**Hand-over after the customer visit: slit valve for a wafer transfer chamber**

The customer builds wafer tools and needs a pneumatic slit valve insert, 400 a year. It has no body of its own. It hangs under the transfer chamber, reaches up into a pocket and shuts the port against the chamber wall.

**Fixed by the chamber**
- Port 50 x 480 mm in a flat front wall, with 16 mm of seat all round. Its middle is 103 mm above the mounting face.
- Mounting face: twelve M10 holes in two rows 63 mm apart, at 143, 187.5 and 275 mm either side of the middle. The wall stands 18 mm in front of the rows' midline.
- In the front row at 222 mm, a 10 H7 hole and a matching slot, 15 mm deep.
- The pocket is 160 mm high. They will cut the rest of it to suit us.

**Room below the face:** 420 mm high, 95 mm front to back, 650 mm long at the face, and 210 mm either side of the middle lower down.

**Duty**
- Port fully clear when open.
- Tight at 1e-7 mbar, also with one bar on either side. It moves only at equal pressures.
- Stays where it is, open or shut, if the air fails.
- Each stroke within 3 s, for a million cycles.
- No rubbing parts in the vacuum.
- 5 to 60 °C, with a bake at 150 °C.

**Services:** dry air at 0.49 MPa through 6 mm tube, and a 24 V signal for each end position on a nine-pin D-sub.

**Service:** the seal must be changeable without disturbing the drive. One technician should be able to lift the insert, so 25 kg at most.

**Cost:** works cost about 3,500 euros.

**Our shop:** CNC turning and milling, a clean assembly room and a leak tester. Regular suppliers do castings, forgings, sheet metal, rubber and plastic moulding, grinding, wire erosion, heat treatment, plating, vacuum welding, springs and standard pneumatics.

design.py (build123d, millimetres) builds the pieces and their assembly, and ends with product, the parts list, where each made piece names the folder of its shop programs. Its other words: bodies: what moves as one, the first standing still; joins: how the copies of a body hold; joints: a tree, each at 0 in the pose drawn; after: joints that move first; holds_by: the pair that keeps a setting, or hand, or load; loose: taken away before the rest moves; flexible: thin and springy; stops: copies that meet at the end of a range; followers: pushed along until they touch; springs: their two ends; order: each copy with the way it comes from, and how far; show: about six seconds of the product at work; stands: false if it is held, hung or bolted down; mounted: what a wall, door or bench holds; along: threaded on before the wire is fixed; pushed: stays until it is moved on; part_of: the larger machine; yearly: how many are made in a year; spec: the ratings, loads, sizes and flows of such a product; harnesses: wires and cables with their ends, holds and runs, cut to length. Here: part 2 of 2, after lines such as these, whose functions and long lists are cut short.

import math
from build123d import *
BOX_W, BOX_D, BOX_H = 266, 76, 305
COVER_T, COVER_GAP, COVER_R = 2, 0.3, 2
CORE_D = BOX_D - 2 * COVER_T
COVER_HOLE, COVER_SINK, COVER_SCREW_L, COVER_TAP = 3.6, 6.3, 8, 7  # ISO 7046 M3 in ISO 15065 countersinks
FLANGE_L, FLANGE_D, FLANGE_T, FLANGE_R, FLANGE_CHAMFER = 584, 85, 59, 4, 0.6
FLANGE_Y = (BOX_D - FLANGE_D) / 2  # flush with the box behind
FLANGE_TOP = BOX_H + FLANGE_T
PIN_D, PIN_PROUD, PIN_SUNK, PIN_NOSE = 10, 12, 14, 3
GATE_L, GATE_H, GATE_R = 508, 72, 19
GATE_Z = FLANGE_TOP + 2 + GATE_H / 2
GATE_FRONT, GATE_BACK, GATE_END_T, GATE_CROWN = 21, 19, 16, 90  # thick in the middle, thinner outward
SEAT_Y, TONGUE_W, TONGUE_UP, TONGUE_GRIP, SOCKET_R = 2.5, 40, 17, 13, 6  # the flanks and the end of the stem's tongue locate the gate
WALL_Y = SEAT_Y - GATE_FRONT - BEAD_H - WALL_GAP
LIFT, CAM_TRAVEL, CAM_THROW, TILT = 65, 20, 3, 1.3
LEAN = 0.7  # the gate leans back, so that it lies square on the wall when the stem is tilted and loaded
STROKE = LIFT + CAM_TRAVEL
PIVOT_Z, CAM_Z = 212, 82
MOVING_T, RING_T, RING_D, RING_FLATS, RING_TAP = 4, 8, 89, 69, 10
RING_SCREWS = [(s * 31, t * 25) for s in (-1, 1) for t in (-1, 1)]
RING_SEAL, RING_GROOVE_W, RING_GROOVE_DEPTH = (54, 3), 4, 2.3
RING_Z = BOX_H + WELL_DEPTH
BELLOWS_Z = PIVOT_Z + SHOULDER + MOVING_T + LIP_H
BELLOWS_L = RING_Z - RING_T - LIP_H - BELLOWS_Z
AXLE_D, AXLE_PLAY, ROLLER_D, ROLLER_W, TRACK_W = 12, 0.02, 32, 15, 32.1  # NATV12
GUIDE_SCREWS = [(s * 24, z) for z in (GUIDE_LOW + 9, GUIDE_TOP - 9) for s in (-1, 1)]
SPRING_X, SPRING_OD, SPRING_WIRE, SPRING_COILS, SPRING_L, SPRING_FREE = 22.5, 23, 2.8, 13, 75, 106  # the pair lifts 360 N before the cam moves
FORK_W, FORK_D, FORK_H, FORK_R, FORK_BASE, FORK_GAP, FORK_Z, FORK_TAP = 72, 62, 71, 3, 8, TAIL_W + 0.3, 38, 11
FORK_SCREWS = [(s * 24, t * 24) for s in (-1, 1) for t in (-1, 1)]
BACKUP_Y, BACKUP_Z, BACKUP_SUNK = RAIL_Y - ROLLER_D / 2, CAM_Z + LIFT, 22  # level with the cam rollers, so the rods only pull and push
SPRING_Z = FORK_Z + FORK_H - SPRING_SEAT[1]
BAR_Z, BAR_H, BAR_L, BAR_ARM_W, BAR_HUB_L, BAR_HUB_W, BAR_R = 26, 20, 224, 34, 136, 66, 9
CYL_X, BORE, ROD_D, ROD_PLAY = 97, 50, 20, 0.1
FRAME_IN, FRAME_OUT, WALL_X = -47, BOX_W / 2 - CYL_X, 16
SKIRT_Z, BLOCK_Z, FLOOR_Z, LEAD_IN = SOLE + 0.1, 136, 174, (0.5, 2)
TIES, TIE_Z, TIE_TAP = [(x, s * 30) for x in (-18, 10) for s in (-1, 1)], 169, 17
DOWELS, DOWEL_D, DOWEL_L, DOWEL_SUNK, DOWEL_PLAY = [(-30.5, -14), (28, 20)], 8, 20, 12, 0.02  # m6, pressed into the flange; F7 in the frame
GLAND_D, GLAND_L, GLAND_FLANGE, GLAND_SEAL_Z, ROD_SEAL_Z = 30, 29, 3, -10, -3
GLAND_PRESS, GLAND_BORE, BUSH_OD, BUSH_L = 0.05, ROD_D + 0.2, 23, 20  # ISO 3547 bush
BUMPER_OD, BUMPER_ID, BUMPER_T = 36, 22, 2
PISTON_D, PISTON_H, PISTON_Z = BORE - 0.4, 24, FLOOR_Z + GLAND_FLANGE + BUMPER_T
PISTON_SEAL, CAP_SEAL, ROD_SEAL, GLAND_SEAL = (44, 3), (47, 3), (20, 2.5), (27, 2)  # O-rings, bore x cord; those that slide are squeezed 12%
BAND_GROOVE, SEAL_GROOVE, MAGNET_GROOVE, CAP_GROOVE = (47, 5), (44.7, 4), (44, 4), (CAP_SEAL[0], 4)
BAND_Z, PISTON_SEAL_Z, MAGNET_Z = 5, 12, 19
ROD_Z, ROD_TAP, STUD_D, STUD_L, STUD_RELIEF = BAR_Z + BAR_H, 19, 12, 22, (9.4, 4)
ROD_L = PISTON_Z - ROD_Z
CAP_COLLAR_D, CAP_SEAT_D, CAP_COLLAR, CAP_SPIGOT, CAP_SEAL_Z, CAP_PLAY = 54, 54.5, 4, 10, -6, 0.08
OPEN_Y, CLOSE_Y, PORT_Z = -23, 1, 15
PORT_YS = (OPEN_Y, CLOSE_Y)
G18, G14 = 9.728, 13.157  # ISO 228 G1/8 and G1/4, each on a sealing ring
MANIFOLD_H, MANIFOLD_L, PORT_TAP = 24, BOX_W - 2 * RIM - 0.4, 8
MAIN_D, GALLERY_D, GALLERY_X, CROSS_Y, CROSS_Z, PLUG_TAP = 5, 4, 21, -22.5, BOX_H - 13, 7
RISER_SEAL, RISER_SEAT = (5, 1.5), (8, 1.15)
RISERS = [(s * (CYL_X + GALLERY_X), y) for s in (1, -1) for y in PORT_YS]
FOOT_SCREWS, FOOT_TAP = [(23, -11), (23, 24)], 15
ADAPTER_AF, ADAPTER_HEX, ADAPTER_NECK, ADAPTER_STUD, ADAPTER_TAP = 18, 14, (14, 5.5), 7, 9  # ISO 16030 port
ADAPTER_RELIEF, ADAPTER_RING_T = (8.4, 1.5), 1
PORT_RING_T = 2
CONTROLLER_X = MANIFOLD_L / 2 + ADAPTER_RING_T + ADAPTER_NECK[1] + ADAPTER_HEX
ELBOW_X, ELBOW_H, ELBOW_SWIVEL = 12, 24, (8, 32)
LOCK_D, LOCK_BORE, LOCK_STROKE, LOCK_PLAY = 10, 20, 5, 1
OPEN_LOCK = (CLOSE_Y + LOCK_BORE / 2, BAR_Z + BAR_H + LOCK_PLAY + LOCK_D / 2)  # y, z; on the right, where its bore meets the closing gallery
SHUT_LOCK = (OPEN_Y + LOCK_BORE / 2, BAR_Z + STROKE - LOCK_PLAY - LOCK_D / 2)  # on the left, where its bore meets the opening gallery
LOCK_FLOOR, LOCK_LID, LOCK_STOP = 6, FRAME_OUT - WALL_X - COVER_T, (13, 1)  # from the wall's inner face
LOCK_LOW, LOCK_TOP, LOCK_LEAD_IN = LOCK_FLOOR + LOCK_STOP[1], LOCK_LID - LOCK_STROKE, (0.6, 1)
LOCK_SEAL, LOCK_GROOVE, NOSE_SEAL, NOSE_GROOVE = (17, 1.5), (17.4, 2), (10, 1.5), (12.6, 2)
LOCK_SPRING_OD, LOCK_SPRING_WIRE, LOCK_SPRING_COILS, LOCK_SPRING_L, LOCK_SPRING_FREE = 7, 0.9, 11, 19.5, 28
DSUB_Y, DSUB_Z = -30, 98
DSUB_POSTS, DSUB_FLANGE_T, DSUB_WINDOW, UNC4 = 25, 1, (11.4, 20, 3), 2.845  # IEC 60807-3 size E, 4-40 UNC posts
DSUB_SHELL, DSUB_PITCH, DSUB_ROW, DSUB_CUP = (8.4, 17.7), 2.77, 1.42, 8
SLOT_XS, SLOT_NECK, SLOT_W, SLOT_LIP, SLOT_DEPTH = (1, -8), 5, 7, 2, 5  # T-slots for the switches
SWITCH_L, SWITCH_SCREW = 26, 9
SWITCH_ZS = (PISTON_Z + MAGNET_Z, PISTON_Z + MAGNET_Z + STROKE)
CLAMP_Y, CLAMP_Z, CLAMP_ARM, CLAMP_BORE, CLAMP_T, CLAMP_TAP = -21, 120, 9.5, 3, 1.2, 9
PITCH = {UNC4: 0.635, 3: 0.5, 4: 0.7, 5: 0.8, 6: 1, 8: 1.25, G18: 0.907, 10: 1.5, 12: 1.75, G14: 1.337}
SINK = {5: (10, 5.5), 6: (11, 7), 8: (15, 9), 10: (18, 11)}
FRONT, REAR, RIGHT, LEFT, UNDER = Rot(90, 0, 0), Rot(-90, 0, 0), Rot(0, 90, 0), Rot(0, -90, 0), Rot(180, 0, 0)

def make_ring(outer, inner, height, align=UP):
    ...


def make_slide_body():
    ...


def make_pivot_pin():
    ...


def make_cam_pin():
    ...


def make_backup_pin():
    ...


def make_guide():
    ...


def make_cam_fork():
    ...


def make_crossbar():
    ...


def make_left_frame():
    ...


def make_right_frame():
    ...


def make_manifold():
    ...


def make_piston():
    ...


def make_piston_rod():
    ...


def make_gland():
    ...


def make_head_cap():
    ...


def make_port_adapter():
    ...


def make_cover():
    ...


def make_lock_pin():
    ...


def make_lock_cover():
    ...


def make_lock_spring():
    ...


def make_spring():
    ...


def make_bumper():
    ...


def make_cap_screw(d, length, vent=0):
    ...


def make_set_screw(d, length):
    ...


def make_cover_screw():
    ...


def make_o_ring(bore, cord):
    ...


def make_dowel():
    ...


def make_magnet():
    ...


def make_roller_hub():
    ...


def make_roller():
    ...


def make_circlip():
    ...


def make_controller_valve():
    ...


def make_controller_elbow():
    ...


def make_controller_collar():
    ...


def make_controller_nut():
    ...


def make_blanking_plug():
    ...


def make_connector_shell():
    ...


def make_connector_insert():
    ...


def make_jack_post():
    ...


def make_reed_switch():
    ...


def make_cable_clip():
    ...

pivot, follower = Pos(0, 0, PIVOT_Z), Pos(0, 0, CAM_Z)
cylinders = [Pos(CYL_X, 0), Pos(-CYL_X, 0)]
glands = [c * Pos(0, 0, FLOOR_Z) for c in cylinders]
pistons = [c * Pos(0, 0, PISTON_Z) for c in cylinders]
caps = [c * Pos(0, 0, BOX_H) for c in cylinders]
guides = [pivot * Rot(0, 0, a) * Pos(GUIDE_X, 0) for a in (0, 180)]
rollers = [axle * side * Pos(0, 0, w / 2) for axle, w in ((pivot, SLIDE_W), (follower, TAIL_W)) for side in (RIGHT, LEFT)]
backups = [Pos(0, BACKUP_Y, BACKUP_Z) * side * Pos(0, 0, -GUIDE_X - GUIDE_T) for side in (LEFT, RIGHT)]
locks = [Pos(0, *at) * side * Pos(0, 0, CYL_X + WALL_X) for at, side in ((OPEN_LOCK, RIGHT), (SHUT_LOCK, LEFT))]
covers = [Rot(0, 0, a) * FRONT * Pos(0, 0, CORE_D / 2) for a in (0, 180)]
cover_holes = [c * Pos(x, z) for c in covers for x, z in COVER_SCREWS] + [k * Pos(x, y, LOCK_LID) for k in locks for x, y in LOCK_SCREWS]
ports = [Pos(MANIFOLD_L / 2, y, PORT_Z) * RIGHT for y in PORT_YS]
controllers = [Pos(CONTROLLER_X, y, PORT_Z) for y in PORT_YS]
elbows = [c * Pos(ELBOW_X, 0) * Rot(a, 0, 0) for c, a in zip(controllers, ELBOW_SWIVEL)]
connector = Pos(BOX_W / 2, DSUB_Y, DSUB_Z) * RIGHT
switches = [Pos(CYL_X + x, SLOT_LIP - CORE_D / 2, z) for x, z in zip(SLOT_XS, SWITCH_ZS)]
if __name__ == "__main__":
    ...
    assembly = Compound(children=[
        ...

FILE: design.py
        Pos(0, 0, RING_Z - RING_GROOVE_DEPTH / 2) * make_o_ring(*RING_SEAL),  # Stem O-ring-1
        *[Pos(x, y, RING_Z - RING_T) * UNDER * make_cap_screw(5, 16) for x, y in RING_SCREWS],  # Ring screw
        pivot * make_slide_body(),  # Slide body-1
        pivot * RIGHT * make_pivot_pin(),  # Pivot pin-1
        follower * RIGHT * make_cam_pin(),  # Cam pin-1
        *[b * make_backup_pin() for b in backups],  # Backup pin
        *[r * make_roller_hub() for r in rollers + backups],  # Roller hub
        *[r * make_roller() for r in rollers + backups],  # Roller
        *[r * Pos(0, 0, ROLLER_W) * make_circlip() for r in rollers + backups],  # Circlip
        *[Pos(s * SPRING_X, 0, SPRING_Z) * make_spring() for s in (1, -1)],  # Spring
        Pos(0, 0, FORK_Z) * make_cam_fork(),  # Cam fork-1
        Pos(0, 0, BAR_Z) * make_crossbar(),  # Crossbar-1
        *[Pos(x, y, BAR_Z + SINK[6][1]) * UNDER * make_cap_screw(6, 14) for x, y in FORK_SCREWS],  # Fork screw
        *[c * Pos(0, 0, BAR_Z + SINK[10][1]) * UNDER * make_cap_screw(10, 25) for c in cylinders],  # Rod screw
        cylinders[0] * make_right_frame(),  # Right frame-1
        cylinders[1] * make_left_frame(),  # Left frame-1
        *[Pos(s * (CYL_X + x), y, BOX_H + DOWEL_SUNK - DOWEL_L) * make_dowel() for s in (1, -1) for x, y in DOWELS],  # Dowel
        *[k * make_lock_pin() for k in locks],  # Lock pin
        *[k * Pos(0, 0, (LOCK_LOW + LOCK_TOP) / 2) * make_o_ring(*LOCK_SEAL) for k in locks],  # Lock O-ring
        *[k * Pos(0, 0, LOCK_FLOOR / 2) * make_o_ring(*NOSE_SEAL) for k in locks],  # Nose O-ring
        *[k * Pos(0, 0, LOCK_LID - LOCK_SPRING_L) * make_lock_spring() for k in locks],  # Lock spring
        *[k * Pos(0, 0, LOCK_LID) * make_lock_cover() for k in locks],  # Lock cover
        *[Pos(s * (CYL_X + x), y, TIE_Z) * UNDER * make_cap_screw(6, 150) for s in (1, -1) for x, y in TIES],  # Frame screw
        *[Pos(0, CROSS_Y, CROSS_Z) * side * Pos(0, 0, BOX_W / 2) * make_set_screw(5, 5) for side in (RIGHT, LEFT)],  # Gallery plug
        *[g * make_guide() for g in guides],  # Guide
        *[g * Pos(SINK[5][1], y, z) * LEFT * make_cap_screw(5, 20) for g in guides for y, z in GUIDE_SCREWS],  # Guide screw
        *[g * make_gland() for g in glands],  # Gland
        *[g * Pos(0, 0, -GLAND_L) * make_ring(BUSH_OD, ROD_D, BUSH_L) for g in glands],  # Rod bush
        *[g * Pos(0, 0, GLAND_SEAL_Z) * make_o_ring(*GLAND_SEAL) for g in glands],  # Gland O-ring
        *[g * Pos(0, 0, ROD_SEAL_Z) * make_o_ring(*ROD_SEAL) for g in glands],  # Rod O-ring
        *[c * Pos(0, 0, ROD_Z) * make_piston_rod() for c in cylinders],  # Piston rod
        *[p * make_piston() for p in pistons],  # Piston
        *[p * Pos(0, 0, PISTON_SEAL_Z) * make_o_ring(*PISTON_SEAL) for p in pistons],  # Piston O-ring
        *[p * Pos(0, 0, BAND_Z) * make_ring(BORE - 0.06, *BAND_GROOVE, Align.CENTER) for p in pistons],  # Wear band
        *[p * Pos(0, 0, MAGNET_Z) * Rot(0, 0, a) * make_magnet() for p in pistons for a in (0, 180)],  # Magnet
        *[p * Pos(0, 0, z) * make_bumper() for z in (-BUMPER_T, PISTON_H + STROKE) for p in pistons],  # Bumper
        *[c * make_head_cap() for c in caps],  # Head cap
        *[c * Pos(0, 0, CAP_SEAL_Z) * make_o_ring(*CAP_SEAL) for c in caps],  # Cap O-ring
        Pos(0, 0, 0) * make_manifold(),  # Manifold-1
        *[Pos(x, y, MANIFOLD_H - RISER_SEAT[1] / 2) * make_o_ring(*RISER_SEAL) for x, y in RISERS],  # Riser O-ring
        *[Pos(s * (CYL_X + x), y, SINK[6][1]) * UNDER * make_cap_screw(6, 30) for s in (1, -1) for x, y in FOOT_SCREWS],  # Manifold screw
        *[p * make_ring(14, 10.2, ADAPTER_RING_T) for p in ports],  # Adapter ring
        *[p * Pos(0, 0, ADAPTER_RING_T) * Rot(0, 0, 30) * make_port_adapter() for p in ports],  # Port adapter
        *[c * RIGHT * make_ring(16.5, 13.3, PORT_RING_T) for c in controllers],  # Port ring
        *[c * RIGHT * make_controller_valve() for c in controllers],  # Speed controller
        *[c * RIGHT * Pos(0, 0, 25) * make_controller_nut() for c in controllers],  # Controller nut
        *[e * make_controller_elbow() for e in elbows],  # Controller elbow
        *[e * Pos(0, 0, ELBOW_H) * make_controller_collar() for e in elbows],  # Controller collar
        elbows[1] * Pos(0, 0, ELBOW_H + 2) * make_blanking_plug(),  # Blanking plug-1
        connector * make_connector_shell(),  # Connector shell-1
        connector * make_connector_insert(),  # Connector insert-1
        *[connector * Pos(s * DSUB_POSTS / 2, 0, DSUB_FLANGE_T) * make_jack_post() for s in (-1, 1)],  # Jack post
        *[s * make_reed_switch() for s in switches],  # Reed switch
        *[s * Pos(0, SLOT_DEPTH - SLOT_LIP - 4, SWITCH_SCREW) * FRONT * make_set_screw(3, 4) for s in switches],  # Switch screw
        Pos(CYL_X + WALL_X, CLAMP_Y, CLAMP_Z) * LEFT * make_cable_clip(),  # Cable clip-1
        Pos(CYL_X + WALL_X - 2 * CLAMP_T, CLAMP_Y - CLAMP_ARM, CLAMP_Z) * LEFT * make_cap_screw(4, 10),  # Clip screw-1
        covers[0] * make_cover(),  # Cover-1
        covers[1] * make_cover(),  # Cover-2
        *[h * Pos(0, 0, COVER_T) * make_cover_screw() for h in cover_holes],  # Cover screw
    ])


def copies(name, last, first=1):
    return [f"{name}-{n}" for n in range(first, last + 1)]


def put(names, way=None, travel=40):
    step = {"put": [names] if isinstance(names, str) else names}
    return step | {"from": way, "travel": travel} if way else step


def thread(d, start, end, male=False):
    return {"male": male, "d": d, "pitch": PITCH[d], "from": start, "to": end}


def o_ring(size):
    return {"bought": "ORING {}x{}".format(*size), "material": "rubber FKM", "finish": "black rubber"}


def in_lock(s, at, height):
    return [s * (CYL_X + WALL_X + height), *at]


def cylinder_steps(n, frame, s):
    """Builds one side frame with its cylinder, backup roller and end lock, and brings its guide over the pivot roller."""
    outside, inside = [s, 0, 0], [-s, 0, 0]
    return [
        {"group": f"gland {n}", "steps": [put(f"Gland-{n}"), put(f"Rod bush-{n}", BELOW), put(f"Rod O-ring-{n}", ABOVE), put(f"Gland O-ring-{n}", BELOW)]},
        {"group": f"piston {n}", "steps": [
            put(f"Piston-{n}"), put(f"Magnet-{2 * n - 1}", BEFORE), put(f"Magnet-{2 * n}", BEHIND), put(f"Bumper-{n}", BELOW), put(f"Piston rod-{n}", BELOW),
            put(f"Piston O-ring-{n}", ABOVE), {"put": [f"Wear band-{n}"], "in_place": "wound"}]},
        {"group": f"cap {n}", "steps": [put(f"Head cap-{n}"), put(f"Bumper-{n + 2}", BELOW), put(f"Cap O-ring-{n}", BELOW)]},
        {"group": f"lock {n}", "steps": [put(f"Lock pin-{n}"), put(f"Lock O-ring-{n}", outside)]},
        {"group": f"side {n}", "steps": [
            put(frame), put(f"Backup pin-{n}", inside), put(f"Gallery plug-{n}", outside), put(f"Nose O-ring-{n}", inside),
            put(f"@gland {n}", ABOVE, 170), put(f"@piston {n}", ABOVE, 270), put(f"@cap {n}", ABOVE),
            put(f"@lock {n}", outside), put(f"Lock spring-{n}", outside), put(f"Lock cover-{n}", outside),
            put(copies("Cover screw", 2 * n + 8, 2 * n + 7), outside),
            put([f"Roller hub-{n + 4}", f"Roller-{n + 4}"], inside), put(f"Circlip-{n + 4}", inside),
            put(f"Guide-{n}", inside), put(copies("Guide screw", 4 * n, 4 * n - 3), inside)]},
        {"put": [f"@side {n}"], "path": [[0, 0, DOWEL_SUNK - DOWEL_L - CAP_COLLAR - 1], [s * 60, 0, 0]]},
        put(copies("Frame screw", 4 * n, 4 * n - 3), BELOW, 190),
    ]


ABOVE, BELOW, BEFORE, BEHIND, BESIDE = [0, 0, 1], [0, 0, -1], [0, -1, 0], [0, 1, 0], [1, 0, 0]
PLUG_WAY = list(Vector(ABOVE).rotate(Axis.X, ELBOW_SWIVEL[1]))
ALU, CASE_STEEL = "aluminium 6061-T6", "case-hardening steel 16MnCr5"
MADE = {
    "Flange": (ALU, "anodised aluminium"), "Locating pin": ("stainless steel 303", "stainless steel"),
    "Gate": (ALU, "aluminium"), "Gate seal": ("rubber FKM", "black rubber"),
    "Stem": ("stainless steel 316LN", "stainless steel"), "Gate shim": ("stainless steel 316L", "stainless steel"),
    "Bellows": ("stainless steel 17-4PH", "stainless steel"),
    "Fixed ring": ("stainless steel 316L", "stainless steel"), "Moving ring": ("stainless steel 316L", "stainless steel"),
    "Slide body": (ALU, "anodised aluminium"), "Spring": ("spring steel", "steel"),
    "Pivot pin": ("alloy steel 42CrMo4", "steel"), "Cam pin": ("alloy steel 42CrMo4", "steel"),
    "Cam fork": (CASE_STEEL, "blackened steel"), "Guide": (CASE_STEEL, "blackened steel"),
    "Crossbar": ("aluminium 7075-T6", "anodised aluminium"), "Manifold": (ALU, "anodised aluminium"),
    "Right frame": (ALU, "aluminium"), "Left frame": (ALU, "aluminium"),  # hard anodised in the cylinder bore only
    "Gland": ("bronze CuSn12", "bronze"), "Piston rod": ("steel C45", "chrome"),  # only the rod's threads are masked
    "Piston": (ALU, "aluminium"), "Head cap": (ALU, "aluminium"), "Bumper": ("rubber FKM", "black rubber"),
    "Port adapter": ("brass C360", "nickel"), "Cover": (ALU, "anodised aluminium"),
    "Backup pin": ("alloy steel 42CrMo4", "steel"), "Lock pin": ("stainless steel 17-4PH", "stainless steel"),
    "Lock spring": ("spring steel", "steel"), "Lock cover": ("stainless steel 304", "brushed stainless steel"),
}
THREADS = {
    "Piston": [thread(STUD_D, [0, 0, 0], [0, 0, PISTON_H])],
    "Piston rod": [thread(STUD_D, [0, 0, ROD_L + STUD_L], [0, 0, ROD_L + STUD_RELIEF[1]], True), thread(10, [0, 0, 0], [0, 0, ROD_TAP])],
    "Port adapter": [thread(G18, [0, 0, -ADAPTER_STUD], [0, 0, -ADAPTER_RELIEF[1]], True)],
    "Manifold": [thread(G18, [MANIFOLD_L / 2, y, PORT_Z], [MANIFOLD_L / 2 - PORT_TAP, y, PORT_Z]) for y in PORT_YS],
}
ROLLER = {"bought": "full-complement needle track roller NATV12, 12 x 32 x 15", "material": "bearing steel 100Cr6", "finish": "steel"}
CONTROLLER = {"bought": "meter-out speed controller, elbow, G1/4 to 6 mm tube, 10 bar"}
CONNECTOR = {"bought": "D-sub 9 male panel connector, solder cups, 3 A, 150 C"}
IN_VACUUM = ["Gate-1", "Gate seal-1", "Gate shim-1", "Gate screw-1", "Gate screw-2", "Stem-1", "Bellows-1", "Moving ring-1", "Fixed ring-1", "Flange-1",
             "Stem O-ring-1", "Bonnet O-ring-1"]
AIR_BAR, SEAL_N = 4.9, 4600
GATE_N = 6600  # one bar through the slit, and what the seal then still pushes
CLOSING_N = round(2 * AIR_BAR / 10 * math.pi / 4 * (BORE**2 - ROD_D**2))
LOCKS = [(1, "open lock", 1, OPEN_LOCK), (2, "shut lock", -1, SHUT_LOCK)]
UNLOCKED = {"open lock": LOCK_STROKE, "shut lock": LOCK_STROKE}
CLAMP_AT = [CYL_X + WALL_X - CLAMP_T - CLAMP_BORE / 2, CLAMP_Y, CLAMP_Z]
LEAD_Y = (SLOT_LIP + SLOT_DEPTH - CORE_D) / 2
CUPS = {str(n): [BOX_W / 2 - DSUB_CUP, DSUB_Y + DSUB_ROW, DSUB_Z + (3 - n) * DSUB_PITCH] for n in range(1, 6)}

product = {
    "name": "Pneumatic slit valve insert, 508 mm gate",
    "yearly": 400,
    "part_of": "wafer transfer chamber",
    "stands": False,
    "mounted": ["Flange-1"],
    "pieces": {
        **{name: {"folder": name.lower().replace(" ", "_"), "material": material, "finish": finish, "threads": THREADS.get(name, [])}
           for name, (material, finish) in MADE.items()},
        "Gate screw": {"bought": "vented socket cap screw M8 x 25, A4-80", "material": "stainless steel 316", "finish": "stainless steel",
                       "threads": [thread(8, [0, 0, 0], [0, 0, -25], True)]},
        "Cover screw": {"bought": "countersunk cross-recess screw ISO 7046 M3 x 8, A2", "material": "stainless steel 304", "finish": "stainless steel",
                        "threads": [thread(3, [0, 0, -COVER_T], [0, 0, -COVER_SCREW_L], True)]},
        # The cap screws on the air side are set with high-temperature threadlocker; rollers, tracks and air seals run in PFPE grease.
        "Ring screw": {"bought": "ISO4762 M5x16"},
        "Guide screw": {"bought": "ISO4762 M5x20"},
        "Fork screw": {"bought": "ISO4762 M6x14"},
        "Frame screw": {"bought": "ISO4762 M6x150"},
        "Manifold screw": {"bought": "ISO4762 M6x30"},
        "Rod screw": {"bought": "ISO4762 M10x25"},
        "Clip screw": {"bought": "ISO4762 M4x10"},
        "Gallery plug": {"bought": "ISO4026 M5x5"},  # set in thread sealant
        "Switch screw": {"bought": "ISO4026 M3x4"},
        "Bonnet O-ring": {"bought": "O-ring AS568-280, 355.19 x 3.53, FKM", "material": "rubber FKM", "finish": "black rubber"},
        "Stem O-ring": o_ring(RING_SEAL),
        "Piston O-ring": o_ring(PISTON_SEAL),
        "Cap O-ring": o_ring(CAP_SEAL),
        "Rod O-ring": o_ring(ROD_SEAL),
        "Gland O-ring": o_ring(GLAND_SEAL),
        "Riser O-ring": o_ring(RISER_SEAL),
        "Lock O-ring": o_ring(LOCK_SEAL),
        "Nose O-ring": o_ring(NOSE_SEAL),
        "Adapter ring": {"bought": "flat sealing ring DIN 7603 10 x 14 x 1, aluminium", "material": "aluminium", "finish": "aluminium"},
        "Port ring": {"bought": "sealing ring for G1/4, 13.3 x 16.5 x 2, polyamide", "material": "PA6", "finish": "light grey plastic"},
        "Dowel": {"bought": f"ISO2338 {DOWEL_D}x{DOWEL_L}"},
        "Wear band": {"bought": "piston guide strip 5 x 1.5, filled PTFE", "material": "PTFE", "finish": "brown plastic", "flexible": True},
        "Magnet": {"bought": "SmCo half-ring magnet 49 x 44 x 4, axial, 250 C", "material": "magnet SmCo", "finish": "nickel", "grams": 6},
        "Rod bush": {"bought": "wrapped composite bush 20 x 23 x 20", "material": "mild steel strip with sintered bronze and PTFE lining",
                     "finish": "tin-plated steel", "grams": 15},
        "Roller": ROLLER,
        "Roller hub": ROLLER,
        "Circlip": {"bought": "shaft circlip DIN 471 12 x 1, groove 11.5 x 1.1", "material": "spring steel", "finish": "blackened spring steel", "flexible": True},
        "Speed controller": CONTROLLER | {"material": "brass", "finish": "nickel", "threads": [thread(G14, [0, 0, 2], [0, 0, -6], True)]},
        "Controller nut": CONTROLLER | {"material": "aluminium", "finish": "#2f9fd0 paint"},
        "Controller elbow": CONTROLLER | {"material": "PBT", "finish": "black plastic"},
        "Controller collar": CONTROLLER | {"material": "acetal (POM)", "finish": "light grey plastic"},
        "Blanking plug": {"bought": "blanking plug for 6 mm push-in sockets", "material": "PP", "finish": "black plastic"},
        "Connector shell": CONNECTOR | {"material": "steel", "finish": "nickel"},
        "Connector insert": CONNECTOR | {"material": "PPS-GF40", "finish": "black plastic"},
        "Jack post": {"bought": "D-sub jack post 4-40 UNC", "material": "brass", "finish": "nickel", "threads": [thread(UNC4, [0, 0, 0], [0, 0, -5.5], True)]},
        "Reed switch": {"bought": "reed switch for T-slots, 24 V 50 mA, 150 C, two PTFE leads", "material": "PPS-GF40", "finish": "black plastic",
                        "threads": [thread(3, [0, -1.7, SWITCH_SCREW], [0, 2.8, SWITCH_SCREW])]},
        "Cable clip": {"bought": "ETFE P-clip 3 mm, 10 wide, M4, black", "material": "ETFE", "finish": "black plastic", "flexible": True},
    },
    "bodies": {
        "frame": ["Flange-1"],
        "drive": ["Crossbar-1", "Cam fork-1", *copies("Fork screw", 4), *copies("Bumper", 2), *copies("Magnet", 4),
                  *[f"{name}-{n}" for name in ("Rod screw", "Piston rod", "Piston", "Piston O-ring", "Wear band") for n in (1, 2)]],
        "plug": ["Blanking plug-1"],
        **{name: [f"Lock pin-{n}", f"Lock O-ring-{n}"] for n, name, _, _ in LOCKS},
        "pivot rollers": copies("Roller", 2),  # they also spin as they rise
        "cam rollers": copies("Roller", 4, 3),
        "backup rollers": copies("Roller", 6, 5),
        "gate": ["Stem-1", "Gate-1", "Gate seal-1", "Gate shim-1", "Moving ring-1", "Slide body-1", "Pivot pin-1", "Cam pin-1",
                 *copies("Gate screw", 2), *copies("Roller hub", 4), *copies("Circlip", 4)],
    },
    "joins": [
        ["Gate seal-1", "Gate-1", "overmould"],  # vulcanised onto the blasted and primed rebate
        ["Moving ring-1", "Stem-1", "weld"],  # TIG, from the vacuum side
        ["Bellows-1", "Fixed ring-1", "weld"],  # laser edge weld on the lip; its other end is welded to the moving ring likewise
        ["Bonnet O-ring-1", "Flange-1", "snap"],  # behind the dovetail's lips
        ["Connector insert-1", "Connector shell-1", "crimp"],
        *[[f"Controller elbow-{n}", f"Speed controller-{n}", "press"] for n in (1, 2)],  # captive, and swivels on its seals
        *[[f"Controller collar-{n}", f"Controller elbow-{n}", "snap"] for n in (1, 2)],
        *[[pin, "Flange-1", "press"] for pin in copies("Locating pin", 2) + copies("Dowel", 4)],
        ["Backup pin-1", "Right frame-1", "press"], ["Backup pin-2", "Left frame-1", "press"],
        ["Gland-1", "Right frame-1", "press"], ["Gland-2", "Left frame-1", "press"],
        *[[f"Rod bush-{n}", f"Gland-{n}", "press"] for n in (1, 2)],
        *[[f"Bumper-{n + k}", f"{on}-{n}", "glue"] for n in (1, 2) for k, on in ((0, "Piston"), (2, "Head cap"))],  # heat-cured epoxy, as on the magnets
        *[[f"Magnet-{2 * n - k}", f"Piston-{n}", "glue"] for n in (1, 2) for k in (0, 1)],
    ],
    "joints": [  # the pistons make one stroke in the frame, given here as the lift and then the cam's travel
        *[{"name": name, "type": "slide", "on": "frame", "moves": name, "at": in_lock(s, at, LOCK_FLOOR), "axis": [s, 0, 0], "range": [0, LOCK_STROKE]}
          for _, name, s, at in LOCKS],
        {"name": "lift", "type": "slide", "on": "frame", "moves": "pivot rollers", "at": [0, 0, PIVOT_Z], "axis": ABOVE, "range": [0, LIFT],
         "after": UNLOCKED, "holds_by": ["Lock pin-1", "Crossbar-1"]},
        {"name": "cam", "type": "slide", "on": "pivot rollers", "moves": "drive", "at": [0, 0, FLOOR_Z], "axis": ABOVE, "range": [0, CAM_TRAVEL],
         "after": UNLOCKED | {"lift": LIFT}, "holds_by": ["Lock pin-2", "Crossbar-1"]},
        {"name": "tilt", "type": "hinge", "on": "pivot rollers", "moves": "gate", "at": [0, 0, PIVOT_Z], "axis": BESIDE, "range": [0, TILT + 0.2]},  # to the opening flank
        {"name": "cam rollers", "type": "hinge", "on": "gate", "moves": "cam rollers", "at": [0, 0, CAM_Z], "axis": BESIDE},
        {"name": "backup rollers", "type": "hinge", "on": "frame", "moves": "backup rollers", "at": [0, BACKUP_Y, BACKUP_Z], "axis": BESIDE},
        {"name": "unplug", "type": "slide", "on": "frame", "moves": "plug", "at": [CONTROLLER_X + ELBOW_X, CLOSE_Y, PORT_Z], "axis": PLUG_WAY,
         "range": [0, 25], "loose": True},  # the shipping plug makes way for the air line
    ],
    "followers": [{"joint": "tilt", "between": ["Roller-3", "Cam fork-1"], "pushed": True}],
    "stops": [
        {"joint": "lift", "at": 0, "between": ["Bumper-1", "Gland-1"]},
        {"joint": "lift", "at": LIFT, "between": ["Roller-1", "Guide-1"]},
        {"joint": "cam", "at": 0, "between": ["Cam fork-1", "Roller-3"]},
        {"joint": "cam", "at": CAM_TRAVEL, "between": ["Piston-1", "Bumper-3"]},
        {"joint": "open lock", "at": 0, "between": ["Lock pin-1", "Right frame-1"]},
        {"joint": "shut lock", "at": 0, "between": ["Lock pin-2", "Left frame-1"]},
        *[{"joint": name, "at": LOCK_STROKE, "between": [f"Lock pin-{n}", f"Lock cover-{n}"]} for n, name, _, _ in LOCKS],
    ],
    "springs": [
        *[{"copy": f"Spring-{n}", "from": ["drive", [s * SPRING_X, 0, SPRING_Z]], "to": ["gate", [s * SPRING_X, 0, SPRING_Z + SPRING_L]]} for n, s in ((1, 1), (2, -1))],
        *[{"copy": f"Lock spring-{n}", "from": [name, in_lock(s, at, LOCK_LID - LOCK_SPRING_L)], "to": ["frame", in_lock(s, at, LOCK_LID)]} for n, name, s, at in LOCKS],
        {"copy": "Bellows-1", "from": ["gate", [0, 0, BELLOWS_Z]], "to": ["frame", [0, 0, BELLOWS_Z + BELLOWS_L]]},  # a seal, returns nothing
    ],
    "harnesses": [{
        "name": "End switches", "after": "Switch screw-2",
        "ends": {
            **{end: {"on": f"Reed switch-{n}", "by": "lead", "at": [CYL_X + x, LEAD_Y, z - SWITCH_L / 2], "out": BELOW, "row": BESIDE, "pitch": 1.5}
               for n, end, x, z in zip((1, 2), ("open", "shut"), SLOT_XS, SWITCH_ZS)},
            "dsub": {"on": "Connector insert-1", "by": "solder", "at": CUPS["3"], "out": [-1, 0, 0], "pins": CUPS}},
        "holds": {"clip": {"by": "Cable clip-1", "at": CLAMP_AT, "along": BELOW, "after": "Clip screw-1"}},
        "runs": [["open", 75, [CYL_X + SLOT_XS[0], LEAD_Y, TIE_Z - 15], "clip"],
                 ["shut", 170, [CYL_X + SLOT_XS[1], LEAD_Y, TIE_Z - 15], "clip"],
                 ["clip", 50, "dsub"]],
        "wires": [["OPEN_24V", "dsub.1", "open.1", "AWG24 brown PTFE", 0.02], ["OPEN", "open.2", "dsub.2", "AWG24 blue PTFE", 0.02],
                  ["SHUT_24V", "dsub.4", "shut.1", "AWG24 brown PTFE", 0.02], ["SHUT", "shut.2", "dsub.5", "AWG24 blue PTFE", 0.02]],
    }],
    "order": [
        {"group": "stem", "steps": [put("Stem-1"), put("Moving ring-1", ABOVE, 200), put("Bellows-1", ABOVE, 200), put("Fixed ring-1", ABOVE, 100)]},
        put("Flange-1"), put(copies("Locating pin", 2), ABOVE), put(copies("Dowel", 4), BELOW),
        put("Stem O-ring-1", BELOW, 50), put("@stem", BELOW, 130), put(copies("Ring screw", 4), BELOW, 130),
        put("Slide body-1", BELOW, 170), put("Pivot pin-1", BESIDE, 110),
        put(copies("Spring", 2), BELOW, 120), put("Cam fork-1", BELOW, 60), put("Cam pin-1", BESIDE, 80),
        *[put([f"Roller hub-{n}", f"Roller-{n}"], [s, 0, 0]) for n, s in ((1, 1), (2, -1), (3, 1), (4, -1))],
        put(["Circlip-1", "Circlip-3"], BESIDE), put(["Circlip-2", "Circlip-4"], [-1, 0, 0]),
        *cylinder_steps(1, "Right frame-1", 1), *cylinder_steps(2, "Left frame-1", -1),
        put("Crossbar-1", BELOW, 70), put(copies("Fork screw", 4) + copies("Rod screw", 2), BELOW, 70),  # tightened with the rails on the backup rollers
        put(copies("Reed switch", 2), BELOW, 155), put(copies("Switch screw", 2), BEFORE),
        put(["Connector shell-1", "Connector insert-1"], BESIDE), put(copies("Jack post", 2), BESIDE),
        put("Cable clip-1", BEFORE), put("Clip screw-1", [-1, 0, 0], 15),
        {"group": "manifold", "steps": [put("Manifold-1"), put(copies("Riser O-ring", 4), ABOVE)]},
        put("@manifold", BELOW), put(copies("Manifold screw", 4), BELOW),
        *[put(copies(name, 2), BESIDE) for name in ("Adapter ring", "Port adapter", "Port ring")],
        *[put([f"Speed controller-{n}", f"Controller nut-{n}", f"Controller elbow-{n}", f"Controller collar-{n}"], BESIDE) for n in (1, 2)],
        put("Blanking plug-1", PLUG_WAY),
        put("Bonnet O-ring-1", ABOVE, 70),
        {"group": "gate", "steps": [put("Gate-1"), put("Gate seal-1", BEFORE), put("Gate shim-1", BEHIND)]},  # the seal is vulcanised in place
        {"put": ["@gate"], "path": [[0, -2, 0], [0, 0, 70]]}, put(copies("Gate screw", 2), list(Vector(BEHIND).rotate(Axis.X, -LEAN))),
        put("Cover-1", BEFORE), put(copies("Cover screw", 4), BEFORE), put("Cover-2", BEHIND), put(copies("Cover screw", 8, 5), BEHIND),
    ],
    "spec": {
        "size": [FLANGE_L, FLANGE_D, GATE_Z + GATE_H / 2], "grams": 25600, "volts": 24, "watts": 1,
        "vacuum": IN_VACUUM, "wetted": IN_VACUUM, "meets": ["N2", "Ar"], "mbar": 1e-7, "bake_c": 150, "range_c": [5, 60], "bar": AIR_BAR, "wafer": 300,
        # The actuator bears the flange's bake; the speed controllers (60 C) are unscrewed for it, and the end locks hold the gate.
        "mates": [["Flange-1", f"bonnet face, 12 x M10 and two pins {PIN_D} f7", [0, FLANGE_Y, FLANGE_TOP], ABOVE],
                  ["Gate seal-1", "flat seat round a port of 50 x 480", [0, WALL_Y, GATE_Z + LIFT], BEFORE],
                  ["Connector shell-1", "D-sub 9"], *[[adapter, "G1/4"] for adapter in copies("Port adapter", 2)]],
        "work": [{"drive": "lift", "by": "fluid", "out": "lift", "travel": LIFT, "newtons": 250, "rated": CLOSING_N},
                 {"drive": "cam", "by": "fluid", "out": "tilt", "travel": TILT, "newtons": SEAL_N * (GATE_Z - PIVOT_Z), "rated": CLOSING_N}],
        "loads": [{"on": "Gate-1", "newtons": GATE_N, "way": BEHIND, "at": [0, SEAT_Y - GATE_FRONT, GATE_Z]},  # spread over the shut gate
                  {"joint": "cam", "newtons": CLOSING_N}, {"in": "Right frame-1", "bar": AIR_BAR}, {"in": "Left frame-1", "bar": AIR_BAR}],
        "flows": [{"of": "air", "bar": AIR_BAR, "in": [CONTROLLER_X, y, PORT_Z], "out": [s * (CYL_X + GALLERY_X), CLOSE_Y, z], "bore": 3}
                  for y, z in ((OPEN_Y, CROSS_Z), (CLOSE_Y, FLOOR_Z + 2.5)) for s in (1, -1)],
    },
    "show": [
        {"move": {"unplug": 25}, "seconds": 0.4}, {"move": UNLOCKED, "seconds": 0.2},
        {"move": {"lift": LIFT}, "seconds": 1.6}, {"move": {"cam": CAM_TRAVEL}, "seconds": 0.9}, {"move": {"shut lock": 0}, "seconds": 0.2},
        {"move": {"shut lock": LOCK_STROKE}, "seconds": 0.2}, {"move": {"cam": 0}, "seconds": 0.9}, {"move": {"lift": 0}, "seconds": 1.6},
        {"move": {"open lock": 0, "shut lock": 0}, "seconds": 0.2},
    ],
}
